We clean hospitals, offices and hotels under contract, run our own machines and pay for their repairs. We need a self-driving UV-C disinfection robot that treats empty rooms at night.

1. Quantity and cost: 500 a year, at a works cost of about EUR 4,500 each.
2. Size: at most 480 mm wide, 620 mm long and 1,700 mm high over everything, and 55 kg. It must turn on the spot inside a 750 mm circle.
3. Dose: at least 20 mJ/cm² of 254 nm light in ten minutes on an upright surface 3 m away, on any side.
4. Power: a 37 V battery, at most 270 W drawn, and 2.5 hours of work per charge.
5. Docking: it recharges itself within 9 hours at our existing docks. These have two sprung contacts on the centreline, 115 and 137 mm above the floor, giving 42 V and 3 A.
6. Driving: 0.7 m/s, 1:12 ramps and 8 mm door sills. It finds its own way, and sees obstacles at shin height over at least 240 degrees.
7. People: the lamps go out when anyone comes within 5 m, even if the software has hung. An emergency stop cuts lamps and drive, and halts the robot within 0.3 m on level floor.
8. Use: a standing person reaches the touch screen and emergency stop without bending.
9. Rough handling: 200 N down on the emergency stop, or a 75 N forward push at the head, must not break or bend anything in the machine.
10. Upkeep: lamps are a common type from several makers, changed without tools. Fuses and battery are reached without taking off the body.
11. Surroundings: -15 to 45 °C, daily wiping with disinfectant, and years of its own UV light.

# The design

**How much light, and from where**

At 3 m, 20 mJ/cm² in 600 s is 0.333 W/m². Over a sphere of that radius this takes 0.333 × 4π × 3² = 38 W of UV-C. A common 30 W T8 tube gives about 12 W at 254 nm. Four tubes (48 W) leave a fifth for dirt, ageing and losses in the fitting; six (72 W) leave nearly half. I take six, 180 W in all, which leaves 90 W for driving, computing and conversion losses.

The tubes stand round one column, so that no side is dark. The column is an aluminium extrusion, 962 mm long, with six hollow ribs and a lamp in each channel between them. Folded sheet could form the same channels, but with many seams. One die also gives the screw ports, the ducts for the upper lamp leads and the lips that hold the polished reflectors. The lamps sit far enough in that a flat door edge meets the ribs or the lamp holders before the glass.

**Turning in 750 mm**

With the drive wheels at one end, 200 mm from the middle, a 360 × 540 mm base would sweep √(180² + 470²) = 503 mm, a circle of about 1 m. With the wheels in the middle it sweeps √(180² + 270²) = 325 mm, or 650 mm across. So the wheels go in the middle, with a castor near each corner.

Six wheels don't all touch an uneven floor, so the drive wheels are sprung. At the foot of a 1:12 ramp, with the castors trailing outward, the floor falls 231/12/2 = 9.6 mm below the middle of the base. The suspension has 10 mm each way.

**Wheels, torque and grip**

At 46 kg the robot weighs 451 N. A 1:12 ramp takes 38 N and rolling about 9 N, so each 140 mm wheel needs 47 × 0.07/2 = 1.6 N m. A bought hub motor is rated at 4 N m and gives 0.8 m/s at 109 rpm. It needs no gearbox, which serves the cost aim and leaves less to repair.

Each wheel has two springs of 1.5 N/mm, compressed 33 mm at mid-stroke: 100 N a side, and 70 N at full droop. Even there, without counting the wheels' own weight, the ramp needs a friction coefficient of only 47/140 = 0.34.

Each motor's axle is clamped in a milled aluminium carrier that slides on two 12 mm rods of C45 steel, which must still be specified as hardened. The wheel stands 43 mm outboard of the rods. Plain bushes as long as the 26 mm carrier would lose about 2 × 0.2 × 43/26, or two thirds, of the spring force to friction. Flanged linear ball bearings 57 mm long avoid that. The rods stand between bent steel hats above and below the floor plate, and spring pins locate the upper hat, which sets the toe.

**A low, bent-sheet base**

The battery weighs 6 kg, so it hangs through a slot in the floor plate, in a keel 70 mm above the ground. It comes down with the keel after six screws.

Two galvanised bulkheads stand on the 4.76 mm steel floor plate, joined by two trays for computer, inverter, driver and ballasts. They carry the column. A 75 N push at the head puts 75 × 1.03 = 77 N m on the column's foot. The six M6 screws on a 184 mm circle see at most 4 × 77/(6 × 0.184) = 280 N each.

The cover could be moulded or bent. Moulds for a body this size would weigh on 500 machines a year, so it is 1.21 mm steel, laser cut, bent, welded and powder coated, with a separate deck.

**Seeing past its own body**

A lidar on a mast would stand in front of the lamps. I put it in a slot 50 mm high in the nose, 214 to 264 mm above the floor. The slot's rear wall is a 90 degree vee aimed 4 mm behind the lidar's axis, which leaves its full 270 degrees free. A ceiling camera sits in a turret on top. A ranging sensor looks forward through the nose, and two ultrasonic sensors look back.

**A head that radio passes through**

The head carries the screen, leaning back 27 degrees about 1.45 m up, and the stop button at 1.5 m. Three presence radars and the radio antenna work from inside it, so a metal cover won't do. It is moulded in 3 mm ABS in two pieces, cemented and painted. An aluminium plate under it shades its inside from the lamps; the paint protects its rim and the hood.

**Stopping without software**

The stop button has two normally closed contacts. One feeds the drive's relay, its transistor switch and the brake relays. The other runs through the three radars' contacts to the lamps' relay and transistor. The radars see 140 degrees each at 120 degree spacing, so their fields overlap from about 0.7 m out.

A mechanical brake in each hub would cost more and wear. Instead, a relay for each motor shorts its windings whenever the relay's coil is dead. At an estimated 0.7 N m s/rad a motor, the drag is 2 × 0.7/0.07² = 286 N s/m, and the robot stops in 46 × 0.8/286 = 0.13 m if the tyres grip. That takes a friction coefficient of 286 × 0.8/254 = 0.9, so they slip first: at 0.3 and 55 kg it is about 0.26 m. The price is that shorted motors don't hold on a slope: the robot creeps down a 1:12 ramp at about 0.1 m/s, and must not be left switched off there. So each hub needs a spring-applied holding brake after all, at extra cost: at the allowed 55 kg the ramp takes 45 N, or 45 × 0.07/2 = 1.6 N m a wheel. The motor drawn has no room inside for one, so a motor with a brake must still be found and fitted in.

**Supply, dock and wiring**

The battery holds 37 × 20.8 = 770 Wh. Two brass strips, 83 mm long and 2 mm proud of the rear, meet the dock's contacts at their given heights. Each charging input has a diode, so the strips are dead off the dock.

The control board faces the rear hatch, with its fuses and plugs inside the opening. A fan on the hatch draws warm air out. Upper lamp leads run in the ribs and data leads up the middle of the column. The motor leads have slack loops for the suspension.

**Building and reaching things**

The floor plate comes first, then the wheel units from below, battery, lidar, front bulkhead, trays, rear bulkhead and castors. The column is built on a bench and bolted on. Shell and deck are lowered over it, then come head plate, head, hatch and lamps. For deep repairs, deck and shell slide up the column. A lamp goes in by pushing back its sprung holders.

**Check against the brief**

1. Quantity: met by processes that suit 500 a year. Cost: not costed; the parts must be priced against the EUR 4,500 before release. The bent shell, extruded column and gearless drive serve it.
2. Size: met as drawn, 421 of 480 mm wide with the castors turned sideways, 543 of 620 mm long, 1,536 of 1,700 mm high, and turning in 650 of 750 mm. Mass: budgeted at 46 kg, but the pieces drawn come to about 50 kg by rough densities, and the steadier base of point 9 takes it to the full 55 kg, brakes included. That leaves about 5 kg for both. Size and mass must both be checked again on that base.
3. Dose: to be tested. Six lamps give about 1.9 times the bare need.
4. Power: the 270 W are probably missed as drawn, and the 2.5 h are to be tested. At 270 W a new battery lasts 770/270 = 2.9 h, but a ramp with the lamps lit takes 47 × 0.8 = 38 W at the wheels and may pass that limit. So the control board keeps the lamps off on ramps, which the computer reads from the attitude sensor. On the level, ballasts (230 × 0.9 = 207 W), computers, display and lidar (34 W), and relays, radars and fans (8 W) leave 21 W for driving and all losses; a tenth lost in the inverter alone is 23 W. So thriftier ballasts, or ones fed straight from the battery, must be found. The 2.5 h take 675 Wh, so wear and cold must be reckoned in too.
5. Docking: the contact heights are met. Charging time: to be tested with the computers asleep, 20.8/3 = 6.9 h plus the taper at the end, and from -15 °C at least 0.6 h more to warm the cells. Holding them warm then takes part of the 3 A: an estimated 20 W is 0.5 A, which makes it 0.6 + 20.8/2.5 = 8.9 h before the taper, so in such cold it may miss the 9 h, and the pack must be lagged to cut that loss. It is missed if the computers stay on, since their 34 W or so take 0.8 A and make it 20.8/2.2 = 9.5 h. So the control board puts them to sleep at the dock, and wakes them for work.
6. Speed: met, 0.8 against 0.7 m/s. Ramp: met on torque, (45 + 11) × 0.07/2 = 2 of 4 N m a wheel at 55 kg; to be tested on travel, where 9.6 of 10 mm leaves little for worn tyres. The longer base of point 9 needs at least (199 + 2 × 28)/12/2 = 10.6 mm, so the travel must grow with it. View: met, 270 degrees. Sills: to be tested. Two castors at 50 N need about 78 N to climb 8 mm, and the motors give 114 N at rated torque. At 55 kg the castors carry up to 72 N each and need 113 N. With 9 × 55/46 = 11 N for rolling that is 124 N, over the rating, and it takes a friction coefficient of 124/(2 × 127) = 0.49, which a wet floor may not give. The drive wheels' own climb takes about 4.1 N m each (127 N at 32.5 mm), just over the rating but well under the 10 N m peak. From a standstill it also takes a friction coefficient of 32.5/62 = 0.52. So larger wheels, or a run-up set by the software, must be worked out before release.
7. Lamp and drive cut-off: met by the circuit. Radar range through the plastic and the stopping distance: to be tested.
8. Reach: met, with the screen at 1.45 m and the stop button at 1.52 m, above a standing person's elbows and within arm's reach.
9. Rough handling, the 200 N: to be tested. Taken as a clamped disc of 100 mm radius, the head's roof alone would see about 32 N/mm² under the button's 22 mm collar, which is close to what ABS bears. So the button stands on a steel plate 76 mm across, which spreads the 200 N and leaves 32 × ln(100/38)/ln(100/11) = 14 N/mm². The 75 N push: missed if it lasts, because it topples the robot. With its weight over the middle and its wheels held, it tips forward at 451 × 175/1,430 = 55 N to 73 N, depending on how the castors trail, and sideways at about 46 N. That is the price of a narrow base. A fall could hurt someone, so the base must grow and gain low weight: at 55 kg, 75 N forward takes at least 75 × 1,430/540 = 199 mm from the middle to the front tipping edge. It takes more in truth, because the sprung wheels first let the robot lean by 10.6 in 199, which brings its weight forward 5 mm for each 100 mm of its height. The layout within the allowed size has to be worked out; sideways its width leaves about 174 mm with these castors, which still tips at 540 × 174/1,430 = 66 N at most. The head's four spacers each take 75 × 120/8 = 1,125 N mm at their threads. M4 would see about 370 N/mm² unless the clamped face carried it, so they are M6, in 14 mm bosses: 370 × (3.14/4.77)³ = 106 N/mm².
10. Lamps, fuses and battery: met, by T8 tubes in sprung holders, fuses behind the hatch and a keel held by six screws from below. A drive wheel also comes out downward, but its lead plugs in above the floor, and reaching that plug through the hatch is still to be tried.
11. Temperature, wiping and UV: to be tested, above all the warm end inside the base, and the lamps and charging in the cold. Lithium-ion cells charged below 0 °C can catch fire, so the pack has a 60 W heating foil, fed by the dock, and its protection board lets no charge in below 5 °C. At about 1,000 J/kg K, warming it from -15 °C takes 6 × 1,000 × 20/60 = 2,000 s, or 0.6 h, and more for the heat that it loses meanwhile. The hub bearings' lips are their only seals.

The model that follows doesn't have these changes yet: the steadier base with its longer suspension travel, the holding brakes, the pack's lagging, the new ballasts, the rods' hardening, and larger wheels if a run-up won't do for the sills. All must be in it before release. The software, with its rules for ramps and the dock, must be ready by then too.

design.py (build123d, millimetres) builds the pieces and their assembly, and ends with product, the parts list, where each made piece names the folder of its shop programs. Its other words: bodies: what moves as one, the first standing still; joins: how the copies of a body hold; joints: a tree, each at 0 in the pose drawn; stops: copies that meet at the end of a range; rolls: how it runs on the floor; springs: their two ends; cables: drawn only; order: each copy with the way it comes from, and how far; show: about six seconds of the product at work; along: threaded on before the wire is fixed; yearly: how many are made in a year; spec: the ratings, loads, sizes and flows of such a product; drives: what moves each axis; tolerances: datums, sizes and fits that matter, by piece. Part 1 of 3:

FILE: design.py
"""Autonomous UV-C disinfection robot. The front faces -y, and +x is the robot's left."""
import math
from functools import cache

from build123d import *


# ---- Gauges and hole sizes
SKIN, LIGHT, FRAME, PLATE, THICK, FOIL = 1.21, 1.52, 1.9, 3.04, 4.76, 0.46  # stock sheet
CLEAR = {3: 3.4, 4: 4.5, 6: 6.6, 12: 13.5}  # ISO 273 medium
CLINCH_HOLE, STANDOFF_HOLE, INSERT_HOLE = {3: 4.2, 4: 5.4, 6: 8.7}, 5.4, {4: 5, 6: 8}  # clinch nuts, thick-walled M3 clinch standoff, heat-set inserts
LEAD_IN, BARB, RUBBER_TIGHT = 0.5, 1, 0.4  # the chamfer of a pin or seat, a grommet's lip, and rubber in its seat
WAVE, WASHER_T = 0.5, 1.6  # a wave or toothed washer, pressed flat; ISO 7089 M6

# ---- Body shell; its heights count from its lower edge
WIDTH, LENGTH, BASE_Z = 360, 540, 110
NOSE_H, SLOT_H, WALL_H = 104, 50, 270
NOSE_R, NOSE_LEG = 20, 4
VEE_Y, VEE_BACK_Y, VEE_LAP = -204, -160, 3  # the slot's walls aim at VEE_Y at 45 degrees
SILL, REAR_LAP, REAR_SILL_XS = 8, 16, (64, 152)  # flanges of the panels
SHELL_LUG, SHELL_SCREW, SHELL_SCREW_YS, NOSE_SCREW_X = 24, 13.5, (-152, 252), 80
RIM_ANGLE, RIM_LEG, RIM_H = 320, 16, WALL_H - 2
DECK_Z, CHAMFER, DECK_HOLE = 401, 20, 207
WELL_D, WELL_BORE, WELL_RIM, WELL_YS = 20, 13, 1, (-147, 14, 195)
WELL_NECK, WELL_DEPTH, WELL_FLOOR = 17.2, 7, 2
FRONT_WINDOW, FRONT_WINDOW_H = (82, 32), 33
REAR_WINDOW, REAR_WINDOW_H = (64, 42), 90
PANE_T, PANE_LAP, PANE_TAPE = 2, 6, (74, 5, 0.5)
HATCH, HATCH_H, HATCH_GAP, HATCH_SCREW = (192, 86), 194, 0.6, (90, 37)
VENT_D, VENT_PITCH, VENT_COUNT, VENT_DROP = 2.2, 3.6, (46, 5), 25.5
FAN, FAN_T, FAN_HOLES, FAN_DROP, FAN_OFFSET, GUARD_WIRE = 50, 15, 20, 6, 12, 1.5
DUCT, DUCT_LIP = (164, 60), 12
RECESS_D, RECESS_DEPTH, RECESS_R, RECESS_AT = 58, 40, 5, (78, 75)
JACK_AT, BUTTON_AT, PANEL_HOLE = (-77, 78), (-111, 77), 22.2
STRIP, STRIP_T, STRIP_PROUD, STRIP_PITCH, STRIP_H = (83, 11), 9, 2, 22, 16
STRIP_SCREW_X, STRIP_THREAD = 26, 6
RIM = (88, 16)
BLOCK, BLOCK_T, BLOCK_WALL, BLOCK_STUD_X = (114, 46), 8, 2.5, 50.5
TAB = (122, 40)
SONAR_X, SONAR_H, SONAR_D = 15, -22, 16

# ---- Running gear
FLOOR_Z = BASE_Z - THICK
WHEEL_R, TYRE_W, WHEEL_X = 70, 44, 145  # 5.5 inch hub motor
AXLE_D, AXLE_FLATS, HUB_HALF = 17, 14, 24
TRAVEL = 10  # each way
ROD_D, ROD_PLAY, ROD_X, ROD_Y, ROD_THREAD = 12, 0.02, 102, 45, 16
SPIGOT_D, SPIGOT_PLAY, SPIGOT_L, ROD_CHAMFER = 9, 0.05, 2.5, 0.4  # the rods' ends, in reamed holes of the hats
HAT_W, HAT_H, HAT_HALF, HAT_TIP, HAT_BOLT_Y = 30, 68, 66, 107, 87
HAT_PIN_D, HAT_PIN_L, HAT_PIN_Y = 5, 10, 99  # ISO 8752 spring pins, which set the wheels' toe
ROD_Z, ROD_L = FLOOR_Z - HAT_H + PLATE, 2 * (HAT_H - PLATE) + THICK
BUFFER_D, BUFFER_H, PAD_H = 21, 10, 3
BUSH_D, BUSH_L, BUSH_FLANGE_D, BUSH_SQUARE, BUSH_FLANGE = 21, 57, 42, 32, 6  # LMK12LUU linear ball bearing
BUSH_SCREW_R, BUSH_SINK_D, BUSH_SINK, BUSH_THREAD = 16, 8, 4.1, 10  # its counterbored holes, and their threads in the carrier
CARRIER_W, CARRIER_L, CARRIER_R, CLAMP_Y, CLAMP_T, CLAMP_THREAD = 32, 124, 4, 15, 6.35, 15
CARRIER_Z = ROD_Z + BUFFER_H + TRAVEL + BUSH_FLANGE
CARRIER_H = FLOOR_Z - TRAVEL - PAD_H - CARRIER_Z
AXLE_SLOT_W, AXLE_SLOT = AXLE_D + 0.05, WHEEL_R + AXLE_FLATS / 2 - CARRIER_Z
SPRING_D, SPRING_WIRE, SPRING_COILS, SPRING_FREE = 28, 2.2, 9, 116
SPRING_L = ROD_Z + ROD_L - CARRIER_Z - CARRIER_H
GUARD_X, GUARD_IN, GUARD_HALF, GUARD_H, GUARD_SCREWS = 174, 119, 92, 65, ((130, 104), (158, 104))
CASTOR_X, CASTOR_Y, CASTOR_R, CASTOR_TRAIL = 145, 203, 37.5, 28
CASTOR_HOOD_Z, CASTOR_STEM, CASTOR_WASHER = 100, 25, 2.5  # M12 stem
MOTOR_GROMMET, MOTOR_PORT_D, MOTOR_LEAD_D, LEAD_CLAMP_Z = (120, 134), 16, 6, 186
WHEEL_NOTCH_X, SPRING_GAP = 119, 2

# ---- Chassis
KEEL_HALF, KEEL_DROP, KEEL_FRONT, KEEL_TIP = 60, 40, -60, 82
KEEL_SCREW_X, KEEL_SCREW_YS, KEEL_TABS, STRAP_YS = 72, (-43, 142, 254), ((-56, -30), (130, 266)), (-25, 170)
TIP_RELIEF = 10  # holes in the keel's flanges, under the rear strap's screws
BATTERY, FOAM, FOAM_R, FOAM_SQUEEZE = (112, 250, 136), (100, 24, 6), 2, 2
END_H, END_FLANGE, END_GAP = 32, 16, 5  # the battery stop, and the room for a pad at each end of the pack
BATTERY_Y = KEEL_FRONT + LIGHT + END_GAP + BATTERY[1] / 2
END_Y = BATTERY_Y + BATTERY[1] / 2 + END_GAP
KEEL_Z = BASE_Z - KEEL_DROP + LIGHT
BATTERY_Z = KEEL_Z + FOAM[2] - FOAM_SQUEEZE
STRAP_H = BATTERY_Z + BATTERY[2] + FOAM[2] - FOAM_SQUEEZE + LIGHT - BASE_Z
FOOT_Z = DECK_Z - SKIN - THICK
FRAME_H = FOOT_Z - PLATE - BASE_Z
FRONT_Y, REAR_Y = -112, 146  # outer faces of the bulkheads
FRAME_HALF, REAR_HALF, SIDE_FLANGE = 85, 150, 20
FOOT_FLANGE, FOOT_SCREW, TOP_FLANGE, TOP_SCREW = 21, 11.5, 26, (68, 14)
FRONT_FOOT_XS, REAR_FOOT_XS = (-66, 66), (-134, -98, 98, 134)
TRAY_ZS, TRAY_HALF, TRAY_LIP, TRAY_SCREW = (222, 300), 78, 22, (60, 14)
TRAY_Y, TRAY_L = (FRONT_Y + REAR_Y) / 2, REAR_Y - FRONT_Y - 2 * FRAME
TRAY_PORT, FRAME_PORT_HS, PORT_D = (0, -104), (60, 172), 22  # cable ways
WING_HALF, WING_FRONT, WING_NOTCH, WING_GAP = 168, -94, (86, 96), 12  # the computer tray's wings
COLUMN_PLATE_HALF, COLUMN_PLATE_LIP = 124, 22

# ---- Electrics; places on a tray count from its middle
ITX_HOLES, ITX_HOLE_D = ((78.7, -75), (-78.7, -52), (78.7, 80), (-78.7, 80)), 3.96  # Mini-ITX, its socket edge to the front
STANDOFF_H, COMPUTER_Y = 12, 3
SINK, SINK_BASE, SINK_Y, SINK_HOLES = (64, 70, 26), 5, 10, (27, 30)
INVERTER, INVERTER_AT = (74, 140, 52), (-130, 40)
DRIVER, DRIVER_AT = (74, 110, 32), (130, 28)
BALLAST, BALLAST_XS = (40, 190, 30), (-50, 0, 50)
CONVERTER, CONVERTER_H = (64, 70, 30), 240
IMU, IMU_Y = (30, 30, 12), -86
RANGER = (20, 40, 18)
RELAY, RELAY_X, RELAY_H = (34, 50, 27), 100, 66  # the brake relays, on the legs of the rear bulkhead
EAR, SOCKET = 10, (42, 12, 6)  # mounting ears and socket strips of the cased units
BOARD, BOARD_T, BOARD_R, BOARD_H, BOARD_HOLES = (160, 120), 1.6, 3, HATCH_H, (56, 31)  # its screws, plugs and fuses lie within the hatch's opening
PLUGS = {  # on the control board as seen through the hatch
    "battery": (0, 28), "driver": (-72, 27), "inverter": (72, 27), "button": (17, -1), "converter": (29, -2), "strips": (-17, -18), "jack": (-33, -18),
    "stop": (-72, 9), "CAN": (-72, -6), "computer": (-72, -20), "left sonar": (-42, -31), "right sonar": (-27, -31), "dock receiver": (-13, -31), "fan": (-3, -31), "brakes": (8, -31),
}
LIDAR_Y, LIDAR_D, LIDAR_HEAD_D, LIDAR_BODY, LIDAR_HOLES_R = -208, 60, 44, 40, 21
LIDAR_HAT_HALF, LIDAR_HAT_W, LIDAR_HAT_TIP, LIDAR_FOOT = 35, 90, 51, (37, 45)
FRAME_EARTH, PLATE_EARTH, SHELL_EARTH, DECK_EARTH = (45, 260), (100, 80), (-101, 0), (-15, 205)  # M4 earth studs
TERMINAL_T, TERMINAL_L, BARREL_R = 0.8, 16, 2  # M4 ring terminal

# ---- Column and lamps
COLUMN_Y, COLUMN_TWIST, LAMPS = 25, -12, 6
COLUMN_Z, COLUMN_L = FOOT_Z + THICK, 962
RIB_R, RIB_W, CHANNEL_R = 100, 46, 62
RIB_LIP, COLUMN_WALL, PORT_R, PORT_THREAD = 3, 2.2, 92, 20
LAMP_R, LAMP_D, LAMP_L, LAMP_CAP = 84, 26, 894.6, 11  # T8, 30 W, IEC 60081
PIN_D, PIN_PITCH, PIN_L = 2.4, 12.7, 7.1  # G13 cap, IEC 60061
HOLDER_D, HOLDER_H, HOLDER_PEG, HOLDER_THREAD = 30, (COLUMN_L - LAMP_L) / 2, 9, 10
PLUNGER_H, PLUNGER_PROUD, PLUNGER_TRAVEL = 13, 10, 8
LEAD_H, LEAD_HOLE = 16, 10
HOLDER_TERMINAL, BOND_H = (10, 2.5, 8), 28  # a holder's push-in terminal, and the screw behind it that earths the reflector
FLANGE_D, CABLE_BORE, DECK_SCREW_R = 240, 110, 112

# ---- Head; its heights count from its lower edge
HEAD_Z, HEAD_R, HEAD_H = 1356, 150, 148
HEAD_WALL, DRAFT = 3, 1
CROWN_R, SHOULDER_H, SHOULDER_ROUND = 123, 122, 25
SCREEN_LEAN, SCREEN_Y, SCREEN_H, SCREEN_ROUND = 27, -147, 92, 10
GLASS, GLASS_T, PANEL = (192, 110), 1.1, (165, 98, 8)  # 7 inch touch display
TAPE, TAPE_X = (8, 100, 0.5), 90.5
CHIN_Y, CHIN_H, CHIN_SLOPE, CHIN_ROUND = -174, 39, 17, 8
CHIN_BACK = -84  # the chin is a moulding of its own
# Sections of the hood: y at the crown, y at the chin, half width, radius at the crown
HOOD_ROWS = ((-121, -177, 100, 8), (-116, -148, 101, 9), (-110, -124, 105, 13), (-102, -106, 112, 22), (-90, -90, 120, 34), (-72, -72, 127, 48))
HEAD_PLATE_H = COLUMN_Z + COLUMN_L - HEAD_Z
SPACER_R, SPACER_L, BOSS_D = 114, 120, {4: 10, 6: 14}
HARNESS_R, HARNESS = 32, {"camera": 0, "stop": 120, "power": 240, "network": 300, "antenna": 60, "earth": 180}  # the leads in the column, by their angles
FEED_HOLE, FEED_UP, FEED_DOWN = 12.2, 14, 20  # M12 feed-throughs in the head plate
RADAR, RADAR_R, RADAR_ANGLES = (14, 30, 24), 125, (60, 300, 180)  # they look out through the head's plastic
BRACKET_BOSS, BRACKET_H, DISPLAY_HOLES = (45, -92), 133, (45, 16)
TURRET_D, TURRET_H, TURRET_PANE_D, TURRET_SEAT = 64, 32, 61, 61.4
TURRET_BORE, TURRET_SCREW_R, TURRET_THREAD, CAMERA_HOLES = 46, 27.5, 7, 10.5
STOP_Y, STOP_D, STOP_H, STOP_COLLAR, STOP_TRAVEL, STOP_HOLE = 80, 31, 15, 1.5, 3, 16.2
STOP_DEPTH, STOP_PLATE_D = 38, 76
MIC_Y, MIC_D = 106, 10
USB_AT, USB_HOLE = (79, 27), 12.2
INTERFACE, INTERFACE_Y, INTERFACE_HOLES = (100, 70), 78, (45, 30)
SPEAKER, SPEAKER_X, ANTENNA_H = (26, 50, 16), 123, 70

# ---- Directions and small helpers
UP, DOWN, FRONT, BACK = Vector(0, 0, 1), Vector(0, 0, -1), Vector(0, -1, 0), Vector(0, 1, 0)
LEFT, RIGHT = Vector(1, 0, 0), Vector(-1, 0, 0)
SIDES = (1, -1)
LOW, HIGH = (Align.CENTER, Align.CENTER, Align.MIN), (Align.CENTER, Align.CENTER, Align.MAX)


def sin(angle):
    return math.sin(math.radians(angle))


def cos(angle):
    return math.cos(math.radians(angle))


def tan(angle):
    return math.tan(math.radians(angle))


SCREEN = Plane((0, SCREEN_Y, SCREEN_H), LEFT, (0, -cos(SCREEN_LEAN), sin(SCREEN_LEAN)))
CHIN = Plane((0, CHIN_Y, CHIN_H), LEFT, (0, sin(CHIN_SLOPE), cos(CHIN_SLOPE)))


def pair(x, y):
    return [(x, y), (-x, y)]


def four(x, y):
    return [(x, y), (x, -y), (-x, y), (-x, -y)]


def symmetric(*points):
    """An outline from its half at +x."""
    return [*points, *((-x, y) for x, y in reversed(points))]


def ring(radius, count, start=0):
    """Points round the origin; start is measured from the front toward the left."""
    return [(radius * sin(start + 360 * k / count), -radius * cos(start + 360 * k / count)) for k in range(count)]


def ears(size, at=(0, 0)):
    """The screw holes of a cased unit: one at each end of a narrow case, two of a wide one."""
    xs = (0,) if size[0] < 70 else (size[0] / 2 - 8, 8 - size[0] / 2)
    return [(at[0] + x, at[1] + s * (size[1] + EAR) / 2) for x in xs for s in SIDES]


def facing(at, normal, across=None):
    return Location(Plane(origin=at, x_dir=across, z_dir=normal))


def bore(plane, points, d, depth):
    """Holes from a plane along its normal."""
    with Locations(plane), Locations(*points):
        Cylinder(d / 2, depth, align=LOW, mode=Mode.SUBTRACT)


def bent(path, t, r=None):
    """The section of a bent sheet, from the corners of its middle line and its inside radius."""
    with BuildLine() as middle:
        FilletPolyline(*path, radius=(r or t) + t / 2)
    one_side = middle.wire().offset_2d(t / 2, side=Side.LEFT, closed=False)
    other_side = middle.wire().offset_2d(t / 2, side=Side.RIGHT, closed=False)
    ends = [(one_side @ k, min((other_side @ 0, other_side @ 1), key=lambda v: (v - one_side @ k).length)) for k in (0, 1)]
    face = Face(Wire([*one_side.edges(), *other_side.edges(), *(Edge.make_line(*e) for e in ends)]))
    return face if face.normal_at().Z > 0 else -face


def hat(half, high, tip, t):
    """A hat section standing on its brims: inside half width, overall height, half width over the brims."""
    return bent(symmetric((tip, t / 2), (half + t / 2, t / 2), (half + t / 2, high - t / 2)), t)


def fold(at, out, up, width, leg, t, angle=90, flare=0):
    """An edge flange, bent at one thickness of radius. at is the middle of the edge, on the face toward up."""
    hinge = Axis(Vector(at) + up * t, out.cross(up))
    with BuildSketch(Plane(Vector(at) - up * t / 2, hinge.direction, out)) as edge:
        Rectangle(width, t)
    revolve(edge.sketch, hinge, angle)
    inside = up.rotate(Axis((0, 0, 0), hinge.direction), angle)
    with BuildSketch(Plane(hinge.position - inside * t, hinge.direction, inside)) as flange:
        Polygon(*symmetric((width / 2, 0), (width / 2 + flare, leg)), align=None)
    extrude(flange.sketch, t, dir=-inside)


CHANNELS = [COLUMN_TWIST + 360 * k / LAMPS for k in range(LAMPS)]
LAMP_POINTS, PEG_POINTS = ring(LAMP_R, LAMPS, COLUMN_TWIST), ring(LAMP_R - HOLDER_PEG, LAMPS, COLUMN_TWIST)
PORT_POINTS = ring(PORT_R, LAMPS, COLUMN_TWIST + 180 / LAMPS)
DECK_POINTS = ring(DECK_SCREW_R, LAMPS, COLUMN_TWIST)
SPACER_POINTS, TURRET_POINTS = ring(SPACER_R, 4, 45), ring(TURRET_SCREW_R, 3)
CASTOR_POINTS = four(CASTOR_X, CASTOR_Y)
GUARD_POINTS = [(s * x, e * y) for s in SIDES for e in SIDES for x, y in GUARD_SCREWS]
STRAP_POINTS = [p for y in STRAP_YS for p in pair(KEEL_SCREW_X, y)]
KEEL_POINTS = [p for y in KEEL_SCREW_YS for p in pair(KEEL_SCREW_X, y)]
FOOT_POINTS = [(x, FRONT_Y - FOOT_SCREW) for x in FRONT_FOOT_XS] + [(x, REAR_Y + FOOT_SCREW) for x in REAR_FOOT_XS]
TOP_POINTS = pair(TOP_SCREW[0], FRONT_Y + TOP_SCREW[1]) + pair(TOP_SCREW[0], REAR_Y - TOP_SCREW[1])
SHELL_POINTS = [(s * (WIDTH / 2 - SHELL_SCREW), y) for s in SIDES for y in SHELL_SCREW_YS] + pair(NOSE_SCREW_X, SHELL_SCREW - LENGTH / 2)
LIDAR_FOOT_POINTS = [(x, LIDAR_Y + y) for x, y in four(*LIDAR_FOOT)]
IMU_POINTS = [(y, IMU_Y) for _, y in ears(IMU)]
TRAY_POINTS = [p for z in TRAY_ZS for p in pair(TRAY_SCREW[0], z + TRAY_SCREW[1] - BASE_Z)]
COMPUTER_POINTS = [(x, y + COMPUTER_Y) for x, y in ITX_HOLES]
WING_POINTS = ears(INVERTER, INVERTER_AT) + ears(DRIVER, DRIVER_AT)
BALLAST_POINTS = [e for x in BALLAST_XS for e in ears(BALLAST, (x, 0))]
SINK_POINTS = [(x, y + SINK_Y) for x, y in four(*SINK_HOLES)]
INTERFACE_POINTS = [(x, y + INTERFACE_Y) for x, y in four(*INTERFACE_HOLES)]
STRIP_POINTS = [(0, s * STRIP_PITCH / 2) for s in SIDES]
BUSH_POINTS = ring(BUSH_SCREW_R, 4, 45)
RELAY_POINTS = [e for at in pair(RELAY_X, RELAY_H) for e in ears(RELAY, at)]
FEEDS = {name: ring(HARNESS_R, 1, angle)[0] for name, angle in HARNESS.items() if name != "earth"}
RADAR_PLACES = [Rot(0, 0, angle - 90) * Pos(RADAR_R, 0) for angle in RADAR_ANGLES]
RADAR_POINTS = [tuple((place * Pos(*e)).position)[:2] for place in RADAR_PLACES for e in ears(RADAR)]


# ======== Running gear

def make_floor_plate():
    with BuildPart() as p:
        with BuildSketch() as s:
            Rectangle(WIDTH - 4, LENGTH - 4)
            fillet(s.vertices().group_by(Axis.Y)[0], NOSE_R - 2)
            with Locations((0, KEEL_FRONT - 0.5)):
                Rectangle(2 * (KEEL_HALF - LIGHT), LENGTH, align=(Align.CENTER, Align.MIN), mode=Mode.SUBTRACT)
            with Locations(*pair(WIDTH / 2, 0)):  # wheel notches
                RectangleRounded(WIDTH - 2 * WHEEL_NOTCH_X, 2 * WHEEL_R, 5, mode=Mode.SUBTRACT)
            with Locations(*four(ROD_X + HAT_W / 2, ROD_Y)):  # the springs pass here
                SlotCenterToCenter(HAT_W, SPRING_D + 2 * SPRING_GAP, mode=Mode.SUBTRACT)
            fillet([v for v in s.vertices() if abs(v.X) > WIDTH / 2 - 3 and v.Y > -2 * WHEEL_R or v.Y > LENGTH / 2 - 3], 3)
        extrude(amount=THICK)
        bore(Plane.XY, CASTOR_POINTS, CLEAR[12], THICK)
        bore(Plane.XY, four(ROD_X, HAT_BOLT_Y) + FOOT_POINTS + SHELL_POINTS, CLEAR[6], THICK)
        bore(Plane.XY, GUARD_POINTS + STRAP_POINTS + KEEL_POINTS + LIDAR_FOOT_POINTS, 4, THICK)
        bore(Plane.XY, four(ROD_X, HAT_PIN_Y), HAT_PIN_D, THICK)
        bore(Plane.XY, IMU_POINTS, 3, THICK)
        bore(Plane.XY, pair(*MOTOR_GROMMET), MOTOR_PORT_D, THICK)
    return p.part


def make_suspension_hat():  # under the floor; it comes down with rods, springs, carrier and motor as one unit
    with BuildPart() as p:
        extrude(Plane.YZ * hat(HAT_HALF, HAT_H, HAT_TIP, PLATE), HAT_W / 2, both=True)
        bore(Plane.XY, [(0, s * ROD_Y) for s in SIDES], SPIGOT_D, HAT_H)
        bore(Plane.XY, [(0, s * HAT_BOLT_Y) for s in SIDES], CLEAR[6], PLATE)
    return p.part


def make_spring_hat():  # pinned onto the floor, with clinch nuts in its brims
    with BuildPart() as p:
        add(make_suspension_hat())
        bore(Plane.XY, [(0, s * HAT_BOLT_Y) for s in SIDES], CLINCH_HOLE[6], PLATE)
        bore(Plane.XY, [(0, s * HAT_PIN_Y) for s in SIDES], HAT_PIN_D, PLATE)
    return p.part


def make_guide_rod():  # its shoulders bear on the hats, and its spigots set the pitch
    with BuildPart() as p:
        Cylinder((ROD_D - ROD_PLAY) / 2, ROD_L, align=LOW)
        with Locations((0, 0, -SPIGOT_L)):
            Cylinder((SPIGOT_D - SPIGOT_PLAY) / 2, ROD_L + 2 * SPIGOT_L, align=LOW)
        rims = p.edges().filter_by(GeomType.CIRCLE)
        chamfer(rims.group_by(SortBy.RADIUS)[-1] + rims.group_by(Axis.Z)[0] + rims.group_by(Axis.Z)[-1], ROD_CHAMFER)
        for end in (Plane.XY.offset(-SPIGOT_L), Plane((0, 0, ROD_L + SPIGOT_L), LEFT, DOWN)):
            bore(end, [(0, 0)], 6, ROD_THREAD)
            bore(end, [(0, 0)], 5, ROD_THREAD + 3)
    return p.part


def make_linear_bearing():  # bought, greased and sealed; its balls aren't drawn
    with BuildPart() as p:
        with BuildSketch():
            Circle(BUSH_FLANGE_D / 2)
            Rectangle(BUSH_SQUARE, BUSH_SQUARE, mode=Mode.INTERSECT)
        extrude(amount=-BUSH_FLANGE)
        Cylinder(BUSH_D / 2, BUSH_L - BUSH_FLANGE, align=LOW)
        chamfer(p.edges().group_by(Axis.Z)[-1], LEAD_IN)
        Hole(ROD_D / 2)
        bore(Plane.XY.offset(-BUSH_FLANGE), BUSH_POINTS, CLEAR[4], BUSH_FLANGE)
        bore(Plane.XY.offset(-BUSH_FLANGE), BUSH_POINTS, BUSH_SINK_D, BUSH_SINK)
    return p.part


def make_suspension_spring():  # the room that its coils take; 1.5 N/mm
    with BuildPart() as p:
        Cylinder(SPRING_D / 2, SPRING_L, align=LOW)
        Hole(SPRING_D / 2 - SPRING_WIRE)
    return p.part


def make_wheel_carrier():
    with BuildPart() as p:
        with BuildSketch():
            RectangleRounded(CARRIER_W, CARRIER_L, CARRIER_R)
        extrude(amount=CARRIER_H)
        bore(Plane.XY, [(0, s * ROD_Y) for s in SIDES], BUSH_D, CARRIER_H)
        chamfer([e for e in p.edges().group_by(Axis.Z)[0] if e.is_closed], LEAD_IN)
        Box(CARRIER_W, AXLE_SLOT_W, AXLE_SLOT, align=LOW, mode=Mode.SUBTRACT)  # takes the hub motor's axle
        bore(Plane.XY, [(0, s * CLAMP_Y) for s in SIDES], 6, CLAMP_THREAD)
        bore(Plane.XY, [(0, s * CLAMP_Y) for s in SIDES], 5, CLAMP_THREAD + 3)
        for d, depth in ((4, BUSH_THREAD), (3.3, BUSH_THREAD + 2)):
            bore(Plane.XY, [(x, y + s * ROD_Y) for s in SIDES for x, y in BUSH_POINTS], d, depth)
    return p.part


def make_axle_clamp():  # it bears on the axle's flat and stands off the carrier; its screws take 4.5 N m
    with BuildPart() as p:
        with BuildSketch():
            RectangleRounded(CARRIER_W - 2, 2 * CLAMP_Y + 20, 4)
        extrude(amount=CLAMP_T)
        bore(Plane.XY, [(0, s * CLAMP_Y) for s in SIDES], CLEAR[6], CLAMP_T)
    return p.part


def make_wheel_guard():
    """It hangs from z = 0; x = 0 is its outer face."""
    deep, t = GUARD_X - GUARD_IN, FRAME
    with BuildPart() as p:
        wall = [(-deep, t / 2 - GUARD_HALF), (-t / 2, t / 2 - GUARD_HALF), (-t / 2, GUARD_HALF - t / 2), (-deep, GUARD_HALF - t / 2)]
        extrude(Plane.XY.offset(-GUARD_H) * bent(wall, t), GUARD_H - 2 * t)
        for end in (FRONT, BACK):
            fold(end * GUARD_HALF + (-deep / 2 - 3, 0, -2 * t), UP, end, deep - 6, 18, t)
        bore(Plane.XY.offset(-t), [(x - GUARD_X, s * y) for x, y in GUARD_SCREWS for s in SIDES], CLEAR[4], t)
    return p.part


# ======== Chassis

def make_battery_keel():
    """It hangs under the floor, z = 0, and comes down with the battery on it."""
    t, start, inside = LIGHT, KEEL_FRONT + 2 * LIGHT, KEEL_Z - FLOOR_Z
    with BuildPart() as p:
        section = bent(symmetric((KEEL_HALF - t / 2, -2 * t), (KEEL_HALF - t / 2, inside - t / 2)), t)
        extrude(Plane.XZ.offset(-start) * section, LENGTH / 2 - 2 - start, dir=BACK)
        fold((0, start, inside), FRONT, UP, 2 * KEEL_HALF - 4 * t - 2, -inside - 2 * t, t)
        for side in (LEFT, RIGHT):
            for y0, y1 in KEEL_TABS:  # the motor leads pass between them
                fold(side * KEEL_HALF + (0, (y0 + y1) / 2, -2 * t), UP, side, y1 - y0, KEEL_TIP - KEEL_HALF - t, t)
        bore(Plane.XY.offset(-t), KEEL_POINTS, CLEAR[4], t)
        bore(Plane.XY.offset(-t), pair(KEEL_SCREW_X, STRAP_YS[1]), TIP_RELIEF, t)  # a longer screw runs into free air
    return p.part


def make_battery_stop():  # a pan behind the pack, spot welded into the keel; y = 0 faces the pack
    t, half, high = LIGHT, KEEL_HALF - 3 * LIGHT, END_H / 2 - 2 * LIGHT
    with BuildPart() as p:
        with Locations((0, t / 2, END_H / 2)):
            Box(2 * half, t, 2 * high)
        for out, reach, side in ((LEFT, half, high), (RIGHT, half, high), (UP, high, half), (DOWN, high, half)):
            fold(out * reach + (0, t, END_H / 2), out, BACK, 2 * side - 3, END_FLANGE - 2 * t, t)
    return p.part


def make_battery_strap():
    with BuildPart() as p:
        extrude(Plane.XZ * hat(KEEL_HALF - LIGHT, STRAP_H, KEEL_TIP, LIGHT), FOAM[1] / 2, both=True)
        bore(Plane.XY, pair(KEEL_SCREW_X, 0), CLEAR[4], LIGHT)
    return p.part


def make_battery_pad():  # at its free thickness; the keel's screws squeeze it by a third
    with BuildPart() as p:
        with BuildSketch():
            RectangleRounded(*FOAM[:2], FOAM_R)
        extrude(amount=FOAM[2])
    return p.part


WEB = Plane((0, FRAME, 0), LEFT, FRONT)  # inner face of a bulkhead, whose outer face is y = 0


def bulkhead_top(t=FRAME):
    fold((0, t, FRAME_H - 2 * t), UP, BACK, 2 * FRAME_HALF - 4 * t - 3, TOP_FLANGE - 2 * t, t)
    bore(Plane.XY.offset(FRAME_H - t), pair(*TOP_SCREW), CLINCH_HOLE[6], t)
    bore(WEB, TRAY_POINTS, CLEAR[4], t)


def make_front_bulkhead():
    t, half = FRAME, FRAME_HALF - 2 * FRAME
    with BuildPart() as p:
        with BuildSketch(WEB):
            Polygon(*symmetric((half, 2 * t), (half, FRAME_H - 2 * t)), align=None)
        extrude(amount=t)
        for side in (LEFT, RIGHT):
            fold(side * half + (0, t, FRAME_H / 2), side, BACK, FRAME_H - 4 * t - 3, SIDE_FLANGE, t)
        fold((0, 0, 2 * t), DOWN, FRONT, 2 * half - 3, FOOT_FLANGE - t, t)
        bulkhead_top()
        bore(Plane.XY, [(x, -FOOT_SCREW) for x in FRONT_FOOT_XS], CLINCH_HOLE[6], t)
        bore(WEB, [(y, CONVERTER_H) for _, y in ears(CONVERTER)], CLINCH_HOLE[4], t)
        bore(WEB, [(0, h) for h in FRAME_PORT_HS], PORT_D, t)
    return p.part


def make_rear_bulkhead():  # it straddles the battery
    t, arch, leg = FRAME, STRAP_H + 3, KEEL_TIP + 2
    with BuildPart() as p:
        with BuildSketch(WEB) as web:
            Polygon(*symmetric((KEEL_HALF + 2, arch), (KEEL_HALF + 2, 34), (leg, 12), (leg, 2 * t), (REAR_HALF, 2 * t), (FRAME_HALF, FRAME_H - 2 * t)), align=None)
            fillet(web.vertices().filter_by_position(Axis.Y, 20, arch + 1), 10)
        extrude(amount=t)
        for s in SIDES:
            foot, top = Vector(s * REAR_HALF, 0, 2 * t), Vector(s * FRAME_HALF, 0, FRAME_H - 2 * t)
            fold((foot + top) / 2, s * BACK.cross(top - foot).normalized(), FRONT, (top - foot).length - 8 * t, SIDE_FLANGE, t)
            fold((s * (leg + REAR_HALF - 2 * t) / 2, 0, 2 * t), DOWN, FRONT, REAR_HALF - 2 * t - leg, FOOT_FLANGE - t, t)
        bulkhead_top()
        bore(Plane.XY, [(x, -FOOT_SCREW) for x in REAR_FOOT_XS], CLINCH_HOLE[6], t)
        bore(WEB, [(x, y + BOARD_H) for x, y in four(*BOARD_HOLES)], STANDOFF_HOLE, t)
        bore(WEB, pair(*FRAME_EARTH), 4, t)
        bore(WEB, RELAY_POINTS, CLINCH_HOLE[4], t)
    return p.part


def tray_lips(wing=0, t=FRAME):
    """The rear lip may run on along the right wing, and carries it."""
    for end, more in ((FRONT, 0), (BACK, wing)):
        fold(end * (TRAY_L / 2 - 2 * t) + (-more / 2, 0, t), end, UP, 2 * TRAY_HALF + more, TRAY_LIP - 2 * t, t)
    bore(Plane.XZ.offset(-TRAY_L / 2), pair(*TRAY_SCREW), CLINCH_HOLE[4], TRAY_L)


def make_computer_tray():  # its wings stay behind the lidar slot
    end = TRAY_L / 2 - 2 * FRAME
    tip, (notch_x, notch_y) = VEE_Y + WING_GAP - TRAY_Y, WING_NOTCH
    with BuildPart() as p:
        with BuildSketch() as s:
            front = symmetric((WING_HALF, tip + WING_HALF), (WING_FRONT - tip, WING_FRONT), (TRAY_HALF, WING_FRONT), (TRAY_HALF, -end))
            Polygon(*reversed(front), (WING_HALF, notch_y), (notch_x, notch_y), (notch_x, end), (-WING_HALF, end), align=None)
            fillet([v for v in s.vertices() if abs(v.X) > TRAY_HALF + 1 and (v.Y < end - 1 or v.X < 0)], 5)
        extrude(amount=FRAME)
        tray_lips(WING_HALF - TRAY_HALF - 8)
        bore(Plane.XY, COMPUTER_POINTS, STANDOFF_HOLE, FRAME)
        bore(Plane.XY, WING_POINTS, CLINCH_HOLE[4], FRAME)
        bore(Plane.XY, [TRAY_PORT], PORT_D, FRAME)
    return p.part


def make_ballast_tray():
    with BuildPart() as p:
        Box(2 * TRAY_HALF, TRAY_L - 4 * FRAME, FRAME, align=LOW)
        tray_lips()
        bore(Plane.XY, BALLAST_POINTS, CLINCH_HOLE[4], FRAME)
    return p.part


def make_lidar_bracket():
    with BuildPart() as p:
        extrude(Plane.YZ * hat(LIDAR_HAT_HALF - FRAME, NOSE_H - LIDAR_BODY, LIDAR_HAT_TIP, FRAME), LIDAR_HAT_W / 2, both=True)
        bore(Plane.XY, four(*LIDAR_FOOT), CLEAR[4], FRAME)
        bore(Plane.XY, ring(LIDAR_HOLES_R, 3), CLEAR[3], NOSE_H)
        bore(Plane.XZ, [(y, FRONT_WINDOW_H) for _, y in ears(RANGER)], CLINCH_HOLE[3], LIDAR_HAT_HALF)
    return p.part


# ======== Body shell: welded, ground and coated as one. For service it slides up the column, after the deck.

INSIDE = WIDTH / 2 - SKIN
SLOT_END = VEE_Y + INSIDE


def behind_slot():
    """The rear edge of the slot's floor and roof, from the left side to the right."""
    y = VEE_Y + VEE_LAP / sin(45)
    return symmetric((INSIDE, y + INSIDE), (VEE_BACK_Y + VEE_LAP - y, VEE_BACK_Y + VEE_LAP))


def make_left_panel():
    """x = 0 is its outer face."""
    t, front, nose, rear = SKIN, -LENGTH / 2, NOSE_R + NOSE_LEG - LENGTH / 2, LENGTH / 2 - 3 * SKIN
    with BuildPart() as p:
        with BuildSketch(Plane.YZ):
            Polygon((nose, 2 * t), (rear, 2 * t), (rear, WALL_H), (front, WALL_H), (front, NOSE_H + SLOT_H), (SLOT_END, NOSE_H + SLOT_H), (SLOT_END, NOSE_H), (nose, NOSE_H), align=None)
        extrude(amount=-t)
        fold((-t, (nose + rear - 2) / 2, 2 * t), DOWN, RIGHT, rear - 2 - nose, SILL - 2 * t, t)
        fold((-t, rear, WALL_H / 2 + 2), BACK, RIGHT, WALL_H - 6, REAR_LAP - 2 * t, t)
        with BuildSketch() as lugs:
            with Locations(*[(-SHELL_LUG, y) for y in SHELL_SCREW_YS]):
                Rectangle(SHELL_LUG - SILL, SHELL_LUG, align=(Align.MIN, Align.CENTER))
            fillet(lugs.vertices().group_by(Axis.X)[0], 4)
        extrude(amount=t)
        bore(Plane.XY, [(-SHELL_SCREW, y) for y in SHELL_SCREW_YS], CLINCH_HOLE[6], t)
    return p.part


def make_right_panel():
    with BuildPart() as p:
        add(make_left_panel())
        mirror(about=Plane.YZ, mode=Mode.REPLACE)
    return p.part


def make_rear_panel():
    """y = 0 is its outer face."""
    t, half, (x0, x1) = SKIN, WIDTH / 2 - 1.5 * SKIN, REAR_SILL_XS
    with BuildPart() as p:
        with BuildSketch(Plane.XZ):
            Polygon(*symmetric((TAB[0] / 2, -TAB[1]), (TAB[0] / 2, 2 * t), (half, 2 * t), (half, WALL_H)), align=None)
            with Locations((0, HATCH_H)):
                RectangleRounded(*HATCH, 2, mode=Mode.SUBTRACT)
            with Locations((0, REAR_WINDOW_H)):
                RectangleRounded(*REAR_WINDOW, 1, mode=Mode.SUBTRACT)
            with Locations((0, STRIP_H)), Locations(*STRIP_POINTS):
                SlotOverall(RIM[0] + 0.8, RIM[1] + 0.8, mode=Mode.SUBTRACT)
        extrude(amount=SKIN)
        for s in SIDES:  # sills
            fold((s * (x0 + x1) / 2, -t, 2 * t), DOWN, FRONT, x1 - x0, SILL - 2 * t, t)
        bore(Plane.XZ, [RECESS_AT], RECESS_D, SKIN)
        bore(Plane.XZ, [JACK_AT], 8.2, SKIN)
        bore(Plane.XZ, [BUTTON_AT], PANEL_HOLE, SKIN)
        bore(Plane.XZ, pair(SONAR_X, SONAR_H), SONAR_D + 0.2, SKIN)
        bore(Plane.XZ, pair(BLOCK_STUD_X, STRIP_H), 3, SKIN)  # clinch studs
    return p.part


def make_nose_panel():
    """y = 0 is its outer face."""
    t, half, sill = SKIN, WIDTH / 2 - SKIN / 2, WIDTH - 2 * (NOSE_R + NOSE_LEG)
    with BuildPart() as p:
        extrude(Plane.XY.offset(2 * t) * bent(symmetric((half, NOSE_R + NOSE_LEG), (half, t / 2)), t, NOSE_R - t), NOSE_H - 2 * t)
        with BuildSketch(Plane.XZ):
            with Locations((0, FRONT_WINDOW_H)):
                RectangleRounded(*FRONT_WINDOW, 1)
        extrude(amount=-t, mode=Mode.SUBTRACT)
        fold((0, t, 2 * t), DOWN, BACK, sill, SILL - 2 * t, t)  # the sill and its lugs take a knock
        with BuildSketch() as lugs:
            with Locations(*pair(NOSE_SCREW_X, SHELL_LUG)):
                Rectangle(SHELL_LUG, SHELL_LUG - SILL, align=(Align.CENTER, Align.MAX))
            fillet(lugs.vertices().group_by(Axis.Y)[-1], 4)
        extrude(amount=t)
        bore(Plane.XY, pair(NOSE_SCREW_X, SHELL_SCREW), CLINCH_HOLE[6], t)
    return p.part


def make_brow_panel():
    """The front wall over the slot, and the slot's roof."""
    start = 2 * SKIN - LENGTH / 2
    with BuildPart() as p:
        with BuildSketch():
            Polygon((-INSIDE, start), (INSIDE, start), *behind_slot(), align=None)
        extrude(amount=SKIN)
        fold((0, start, SKIN), FRONT, UP, 2 * INSIDE, WALL_H - NOSE_H - SLOT_H - 2 * SKIN, SKIN)
    return p.part


def make_slot_floor():
    with BuildPart() as p:
        with BuildSketch() as s:
            Polygon((-INSIDE, SKIN - LENGTH / 2), (INSIDE, SKIN - LENGTH / 2), *behind_slot(), align=None)
            fillet(s.vertices().group_by(Axis.Y)[0], NOSE_R - SKIN)
        extrude(amount=SKIN)
        bore(Plane.XY, [(0, LIDAR_Y)], LIDAR_D + 4, SKIN)
    return p.part


def make_slot_wall():
    shift, back = SKIN / 2 * sin(45), VEE_BACK_Y + SKIN / 2
    with BuildPart() as p:
        extrude(bent(symmetric((INSIDE - shift, SLOT_END + shift), (back - VEE_Y - 2 * shift, back)), SKIN), SLOT_H)
    return p.part


def make_deck_lug():  # the origin is its nut's hole, z square to the chamfer; a deck with its wells is the jig for welding it
    t, reach = FRAME, (CHAMFER / 2 - SKIN) / sin(45) + WELL_DEPTH
    corner = reach - t * tan(22.5) - t * tan(22.5)
    with BuildPart() as p:
        with BuildSketch():
            with Locations((corner, 0)):
                Rectangle(corner + 10, 24, align=(Align.MAX, Align.CENTER))
        extrude(amount=-t)
        fold((corner, 0, -t), LEFT, DOWN, 24, 16, t, 45)
        bore(Plane.XY.offset(-t), [(0, 0)], CLINCH_HOLE[4], t)
    return p.part


def make_rim_angle():  # it stiffens the upper edge of the front and of the rear wall
    t = SKIN
    with BuildPart() as p:
        extrude(Plane.YZ * bent([(t / 2, -RIM_LEG), (t / 2, -t / 2), (RIM_LEG, -t / 2)], t), RIM_ANGLE / 2, both=True)
    return p.part


def make_hatch_frame():  # the hatch's rebate
    with BuildPart() as p:
        with BuildSketch():
            RectangleRounded(HATCH[0] + 24, HATCH[1] + 24, 5)
            RectangleRounded(2 * HATCH_SCREW[0] - 12, HATCH[1] - 11, 3, mode=Mode.SUBTRACT)
        extrude(amount=FRAME)
        bore(Plane.XY, four(*HATCH_SCREW), CLINCH_HOLE[3], FRAME)
        bore(Plane.XY, [SHELL_EARTH], 4, FRAME)
    return p.part


def make_recess_cup():
    with BuildPart() as p:
        Cylinder(RECESS_D / 2 + SKIN, RECESS_DEPTH, align=LOW)
        fillet(p.edges().group_by(Axis.Z)[0], RECESS_R + SKIN)
        offset(amount=-SKIN, openings=p.faces().sort_by(Axis.Z)[-1])
        Hole(PANEL_HOLE / 2)
    return p.part


def make_deck():
    """z = 0 is its upper face."""
    t = SKIN
    back = 2 * t * tan(22.5)
    x, y, leg = WIDTH / 2 - CHAMFER - back, LENGTH / 2 - CHAMFER - back, CHAMFER / sin(45) - back
    with BuildPart() as p:
        Box(2 * x, 2 * y, t, align=HIGH)
        for out, reach, half in ((LEFT, x, y), (RIGHT, x, y), (FRONT, y, x), (BACK, y, x)):
            fold(out * reach + DOWN * t, out, DOWN, 2 * half - 0.8, leg, t, 45, CHAMFER + 0.2)
        for place in well_places():
            bore(Plane(Pos(0, 0, -DECK_Z) * place).offset(-t - 1), [(0, 0)], WELL_D - 2, t + 2)
        bore(Plane.XY.offset(-t), [(0, COLUMN_Y)], DECK_HOLE, t)
        bore(Plane.XY.offset(-t), [(u, v + COLUMN_Y) for u, v in DECK_POINTS], CLEAR[4], t)
        bore(Plane.XY.offset(-t), [DECK_EARTH], 4, t)  # a flush stud under the paint
    return p.part


def well_places():
    """On the deck's long chamfers; x runs down the slope."""
    return [facing((s * (WIDTH - CHAMFER) / 2, y, DECK_Z - CHAMFER / 2), (s, 0, 1), (s, 0, -1)) for s in SIDES for y in WELL_YS]


def make_screw_well():
    with BuildPart() as p:
        Cylinder(WELL_D / 2, WELL_RIM, align=LOW)
        Cylinder(WELL_NECK / 2, WELL_DEPTH, align=HIGH)
        bore(Plane.XY.offset(WELL_FLOOR - WELL_DEPTH), [(0, 0)], WELL_BORE, WELL_DEPTH)
        Hole(CLEAR[4] / 2)
    return p.part


def make_hatch():
    with BuildPart() as p:
        with BuildSketch():
            RectangleRounded(HATCH[0] - 2 * HATCH_GAP, HATCH[1] - 2 * HATCH_GAP, 1.5)
            with Locations((0, -VENT_DROP)), GridLocations(VENT_PITCH, VENT_PITCH, *VENT_COUNT):
                Circle(VENT_D / 2, mode=Mode.SUBTRACT)
        extrude(amount=SKIN)
        bore(Plane.XY, four(*HATCH_SCREW), CLEAR[3], SKIN)
    return p.part


def make_fan_bracket():
    """A pan over the vents, through which the fan blows out; air comes in by the floor. The origin is the fan's axis on the hatch."""
    t, half, top = SKIN, DUCT[0] / 2 - 2 * SKIN, (DUCT[1] - SKIN) / 2
    with BuildPart() as p:
        extrude(Plane.YZ * bent([(top + DUCT_LIP, -t / 2), (top, -t / 2), (top, t / 2 - FAN_OFFSET), (-top, t / 2 - FAN_OFFSET), (-top, 0)], t), half, both=True)
        for end in (LEFT, RIGHT):
            fold(end * half + UP * (t - FAN_OFFSET), end, UP, DUCT[1] - 4 * t - 3, FAN_OFFSET - 2 * t - 0.3, t)
        bore(Plane.XY.offset(-FAN_OFFSET), [(0, 0)], FAN - 4, t)
        bore(Plane.XY.offset(-FAN_OFFSET), four(FAN_HOLES, FAN_HOLES), CLINCH_HOLE[3], t)
    return p.part


def pane(opening):
    with BuildPart() as p:
        with BuildSketch():
            RectangleRounded(opening[0] + 2 * PANE_LAP, opening[1] + 2 * PANE_LAP, 3)
        extrude(amount=PANE_T)
    return p.part


def make_front_window():
    return pane(FRONT_WINDOW)


def make_rear_window():
    return pane(REAR_WINDOW)


STRIP_SEAT = SKIN + STRIP_PROUD - STRIP_T


def strip_pockets():
    with BuildPart() as p:
        with BuildSketch(Plane.XY.offset(STRIP_SEAT)):
            with Locations(*STRIP_POINTS):
                SlotOverall(STRIP[0] + 0.5, STRIP[1] + 0.5)
        extrude(amount=STRIP_T, taper=-DRAFT)
    return p.part


def make_contact_block():
    """z = 0 lies on the rear panel's inner face; its two rims show round the strips."""
    with BuildPart() as p:
        with BuildSketch():
            RectangleRounded(*BLOCK, 4)
        extrude(amount=-BLOCK_WALL)
        with BuildSketch() as rims:
            with Locations(*STRIP_POINTS):
                SlotOverall(*RIM)
        extrude(rims.sketch, SKIN + 0.5)
        extrude(rims.sketch, BLOCK_T, dir=DOWN, taper=DRAFT)
        add(strip_pockets(), mode=Mode.SUBTRACT)
        bore(Plane.XY.offset(-BLOCK_T), four(STRIP_SCREW_X, STRIP_PITCH / 2) + pair(BLOCK_STUD_X, 0), CLEAR[3] + 0.2, BLOCK_T)
    return p.part


def make_charging_strip():
    with BuildPart() as p:
        with BuildSketch():
            SlotOverall(*STRIP)
        extrude(amount=STRIP_T)
        fillet(p.edges().group_by(Axis.Z)[-1], STRIP_PROUD)
        bore(Plane.XY, pair(STRIP_SCREW_X, 0), 3, STRIP_THREAD)
        bore(Plane.XY, pair(STRIP_SCREW_X, 0), 2.5, STRIP_THREAD + 1.5)
    return p.part


# ======== Column

NECK_W = RIB_W - 2 * RIB_LIP


def column_section():
    """Six hollow ribs on a hexagon, with a lip at each rib's edges and a screw port behind its face."""
    w, ribs = COLUMN_WALL, PolarLocations(0, LAMPS, COLUMN_TWIST - 90 + 180 / LAMPS)
    with BuildSketch() as s:
        RegularPolygon(CHANNEL_R, LAMPS, major_radius=False, rotation=COLUMN_TWIST)
        with ribs:
            Rectangle(RIB_R, NECK_W, align=(Align.MIN, Align.CENTER))
            with Locations((RIB_R, 0)):
                Rectangle(w, RIB_W, align=(Align.MAX, Align.CENTER))
        RegularPolygon(CHANNEL_R - w, LAMPS, major_radius=False, rotation=COLUMN_TWIST, mode=Mode.SUBTRACT)
        with ribs:
            Rectangle(RIB_R - w, NECK_W - 2 * w, align=(Align.MIN, Align.CENTER), mode=Mode.SUBTRACT)
            with Locations((PORT_R, 0)):
                Circle(5.5)
                Rectangle(RIB_R - PORT_R - 1, 11, align=(Align.MIN, Align.CENTER))
        fillet(s.vertices().filter_by(lambda v: abs(math.hypot(v.X, v.Y) - math.hypot(PORT_R, 5.5)) > 0.01), 0.6)
        with ribs, Locations((PORT_R, 0)):
            Circle(2.5, mode=Mode.SUBTRACT)
            Rectangle(7, 2.5, align=(Align.MAX, Align.CENTER), mode=Mode.SUBTRACT)
    return s.sketch


def channel(angle, radius, z):
    """A place in the column's channel at that angle: z points outward, y up."""
    return facing((radius * sin(angle), -radius * cos(angle), z), (sin(angle), -cos(angle), 0), (cos(angle), sin(angle), 0))


LEAD_HS = (LEAD_H, COLUMN_L - LEAD_H)


def make_column():
    with BuildPart() as p:
        extrude(column_section(), COLUMN_L)
        for z in (0, COLUMN_L - PORT_THREAD):
            bore(Plane.XY.offset(z), PORT_POINTS, 6, PORT_THREAD)
        for angle in CHANNELS:
            bore(Plane(channel(angle, CHANNEL_R - 4, 0)), [(0, z) for z in LEAD_HS], LEAD_HOLE, 5)
            bore(Plane(channel(angle, CHANNEL_R - 4, 0)), [(0, BOND_H)], 3, 5)
    return p.part

def make_reflector():
    """It lies on a channel's floor, y = 0, and its edges go behind the lips."""
    play = 0.3 + FOIL / 2
    back = CHANNEL_R + FOIL / 2
    corner = (back * sin(30) - NECK_W / 2 - play) / cos(30)
    wing = RIB_R - COLUMN_WALL - 0.8 - (corner * sin(30) + back * cos(30))
    with BuildPart() as p:
        extrude(bent(symmetric((corner + wing * sin(30), -FOIL / 2 - wing * cos(30)), (corner, -FOIL / 2)), FOIL, 1), COLUMN_L - 1)
        bore(Plane.XZ, [(0, z) for z in LEAD_HS], LEAD_HOLE, FOIL)
        bore(Plane.XZ, [(0, BOND_H)], CLEAR[3], FOIL)
    return p.part


def make_foot_flange():
    with BuildPart() as p:
        Cylinder(FLANGE_D / 2, THICK, align=LOW)
        Hole(CABLE_BORE / 2)
        bore(Plane.XY, PORT_POINTS, CLEAR[6], THICK)
        bore(Plane.XY, LAMP_POINTS + PEG_POINTS, CLEAR[4], THICK)
        bore(Plane.XY, DECK_POINTS, 4, THICK)
    return p.part


def make_column_plate():  # z = 0 is its upper face; the lidar slot's vee passes its cut corners
    t, half = PLATE, COLUMN_PLATE_HALF - 2 * PLATE
    front, back, tip = (y - COLUMN_Y for y in (FRONT_Y, REAR_Y, VEE_Y + WING_GAP))
    corner = tip + COLUMN_PLATE_HALF
    with BuildPart() as p:
        with BuildSketch():
            Polygon(*symmetric((front - tip, front), (half, corner), (half, back)), align=None)
        extrude(amount=t, dir=DOWN)
        for side in (LEFT, RIGHT):
            fold(side * half + (0, (corner + back) / 2, -t), side, DOWN, back - corner, COLUMN_PLATE_LIP - 2 * t, t)
        under = Plane.XY.offset(-t)
        bore(under, [PLATE_EARTH], 4, t)
        bore(under, [(0, 0)], CABLE_BORE, t)
        bore(under, PORT_POINTS + [(x, y - COLUMN_Y) for x, y in TOP_POINTS], CLEAR[6], t)
        bore(under, LAMP_POINTS, CLEAR[4], t)
        bore(under, DECK_POINTS, CLEAR[6], t)
    return p.part


# ======== Head

def make_head_plate():  # it shades the plastic from the lamps
    with BuildPart() as p:
        with BuildSketch():
            Circle(HEAD_R - HEAD_WALL - 0.8)
            with Locations((SPEAKER_X, 0)), GridLocations(7, 0, 3, 1):
                SlotOverall(36, 3.5, rotation=90, mode=Mode.SUBTRACT)
        extrude(amount=PLATE)
        bore(Plane.XY, FEEDS.values(), FEED_HOLE, PLATE)
        bore(Plane.XY, [(0, 0)], 4, PLATE)
        bore(Plane.XY, PORT_POINTS + SPACER_POINTS, CLEAR[6], PLATE)
        bore(Plane.XY, LAMP_POINTS + PEG_POINTS, CLEAR[4], PLATE)
        bore(Plane.XY, INTERFACE_POINTS, STANDOFF_HOLE, PLATE)
        bore(Plane.XY, ears(SPEAKER, (SPEAKER_X, 0)) + RADAR_POINTS, 3, PLATE)
    return p.part


def drum_outline(wall):
    r, z = HEAD_R - wall, SHOULDER_H - wall * tan(22.5)
    with BuildSketch(Plane.XZ) as s:
        Polygon((0, 0), (r, 0), (r - z * tan(DRAFT), z), (CROWN_R - wall * tan(22.5) - 3, HEAD_H - wall + 3), (0, HEAD_H - wall + 3), align=None)
        fillet(s.vertices().sort_by(Axis.X)[-2], SHOULDER_ROUND - wall)
    return s.sketch


def hood_section(y_crown, y_chin, half, crown_round, wall):
    chin, crown = Vector(0, y_chin, CHIN_H - (y_chin - CHIN_Y) * tan(CHIN_SLOPE)), Vector(0, y_crown, HEAD_H + 0.5)
    with BuildSketch(Plane((chin + crown) / 2, LEFT, LEFT.cross(crown - chin))) as s:
        Trapezoid(2 * (half - wall), (crown - chin).length - 2 * wall, 90 - DRAFT)
        fillet(s.vertices().group_by(Axis.Y)[0], CHIN_ROUND - wall)
        fillet(s.vertices().group_by(Axis.Y)[-1], crown_round - wall)
    return s.sketch


def screen_and_crown(wall):
    """From the side: the screen's face, which blends into the crown."""
    foot, top = SCREEN_Y - (SCREEN_H + 10) * tan(SCREEN_LEAN) + wall / cos(SCREEN_LEAN), HEAD_H - wall
    with BuildSketch(Plane.YZ) as s:
        Polygon((foot, -10), (2 * HEAD_R, -10), (2 * HEAD_R, top), (foot + (top + 10) * tan(SCREEN_LEAN), top), align=None)
        fillet(s.vertices().sort_by(Axis.X)[1], SCREEN_ROUND - wall)
    return s.sketch


@cache
def head_form(wall=0):
    """The drum with its hood; with a wall, the room inside it."""
    with BuildPart() as p:
        loft([hood_section(*row, wall) for row in HOOD_ROWS])
        revolve(drum_outline(wall))
        extrude(screen_and_crown(wall), 2 * HEAD_R, both=True, mode=Mode.INTERSECT)
    return p.part


@cache
def chin_zone():
    with BuildPart() as p:
        with Locations(Pos(0, CHIN_BACK) * Rot(4, 0, 0)):
            Box(3 * HEAD_R, HEAD_R, HEAD_H, align=(Align.CENTER, Align.MAX, Align.CENTER))
        split(bisect_by=CHIN.offset(CHIN_ROUND + 0.5), keep=Keep.BOTTOM)
    return p.part


def head_openings():
    with BuildPart() as p:
        with BuildSketch(SCREEN):
            with Locations((0, -2)):
                Trapezoid(PANEL[0] + 6, PANEL[1] + 8, 90 - DRAFT)
        extrude(amount=-HEAD_WALL - 1)
        holes = [(TURRET_POINTS + pair(CAMERA_HOLES, 0), CLEAR[3]), ([(0, 0)], 10), ([(0, STOP_Y)], STOP_HOLE), ([(0, MIC_Y)], MIC_D)]
        with BuildSketch(Plane.XY.offset(HEAD_H)):
            for points, d in holes:
                with Locations(*points):
                    Circle(d / 2)
        extrude(amount=-HEAD_WALL - 1)
    return p.part


SPACER_TOP = HEAD_PLATE_H + PLATE + SPACER_L


def head_bosses():  # for heat-set inserts, M6 on the spacers and M4 at the display's bracket
    roof = HEAD_H - HEAD_WALL
    with BuildPart() as p:
        for points, z, d in ((SPACER_POINTS, SPACER_TOP, 6), (pair(*BRACKET_BOSS), BRACKET_H, 4)):
            with Locations(*[(x, y, z) for x, y in points]):
                Cone(BOSS_D[d] / 2 - 0.3, BOSS_D[d] / 2, roof - z + 1, align=LOW)
                Cone(INSERT_HOLE[d] / 2, INSERT_HOLE[d] / 2 - (roof - z) * tan(0.55), roof - z, align=LOW, mode=Mode.SUBTRACT)
    return p.part


def make_head_shell():
    with BuildPart() as p:
        add(head_form())
        add([head_form(HEAD_WALL), chin_zone(), head_openings()], mode=Mode.SUBTRACT)
        add(head_bosses())
    return p.part


def head_chin_blank():
    with BuildPart() as p:
        add(head_form())
        add(head_form(HEAD_WALL), mode=Mode.SUBTRACT)
        add(chin_zone(), mode=Mode.INTERSECT)
    return p.part


def make_head_chin():
    with BuildPart() as p:
        add(head_chin_blank())
        bore(CHIN.offset(-1), [USB_AT], USB_HOLE, HEAD_WALL + 2)
    return p.part


def make_display_bracket():
    t = LIGHT
    back = SCREEN.offset(TAPE[2] - PANEL[2] - t / 2)
    knee, tip = (back.from_local_coords((0, v)) for v in ((BRACKET_H - t / 2 - back.origin.Z) / cos(SCREEN_LEAN), DISPLAY_HOLES[1] - 10))
    with BuildPart() as p:
        extrude(Plane.YZ * bent([(BRACKET_BOSS[1] + 8, knee.Z), (knee.Y, knee.Z), (tip.Y, tip.Z)], t), BRACKET_BOSS[0] + 10, both=True)
        bore(Plane.XY.offset(BRACKET_H - t), pair(*BRACKET_BOSS), CLEAR[4], t)
        bore(back.offset(-t), pair(*DISPLAY_HOLES), CLEAR[3], 2 * t)
    return p.part


def make_turret():
    with BuildPart() as p:
        Cylinder(TURRET_D / 2, TURRET_H, align=LOW)
        Hole(TURRET_BORE / 2)
        bore(Plane.XY.offset(TURRET_H - PANE_T), [(0, 0)], TURRET_SEAT, PANE_T)
        bore(Plane.XY, TURRET_POINTS, 3, TURRET_THREAD)
        bore(Plane.XY, TURRET_POINTS, 2.5, TURRET_THREAD + 1.5)
    return p.part


def make_turret_window():
    with BuildPart() as p:
        Cylinder(TURRET_PANE_D / 2, PANE_T, align=LOW)
    return p.part


def make_stop_plate():  # it spreads a blow on the stop button over the head's roof; the microphone hears through its small hole
    with BuildPart() as p:
        Cylinder(STOP_PLATE_D / 2, FRAME, align=LOW)
        bore(Plane.XY, [(0, 0)], STOP_HOLE, FRAME)
        bore(Plane.XY, [(0, MIC_Y - STOP_Y)], MIC_D + 1, FRAME)
    return p.part


def make_control_board():
    with BuildPart() as p:
        with BuildSketch():
            RectangleRounded(*BOARD, BOARD_R)
        extrude(amount=BOARD_T)
        bore(Plane.XY, four(*BOARD_HOLES), 3.2, BOARD_T)
    return p.part


# ======== Bought: hub motor, with z pointing outboard

STATOR_R, STACK, DRUM_R, BEARING_R, BEARING_W = 50.5, 24, 58, 17.5, 10  # two 6003 bearings
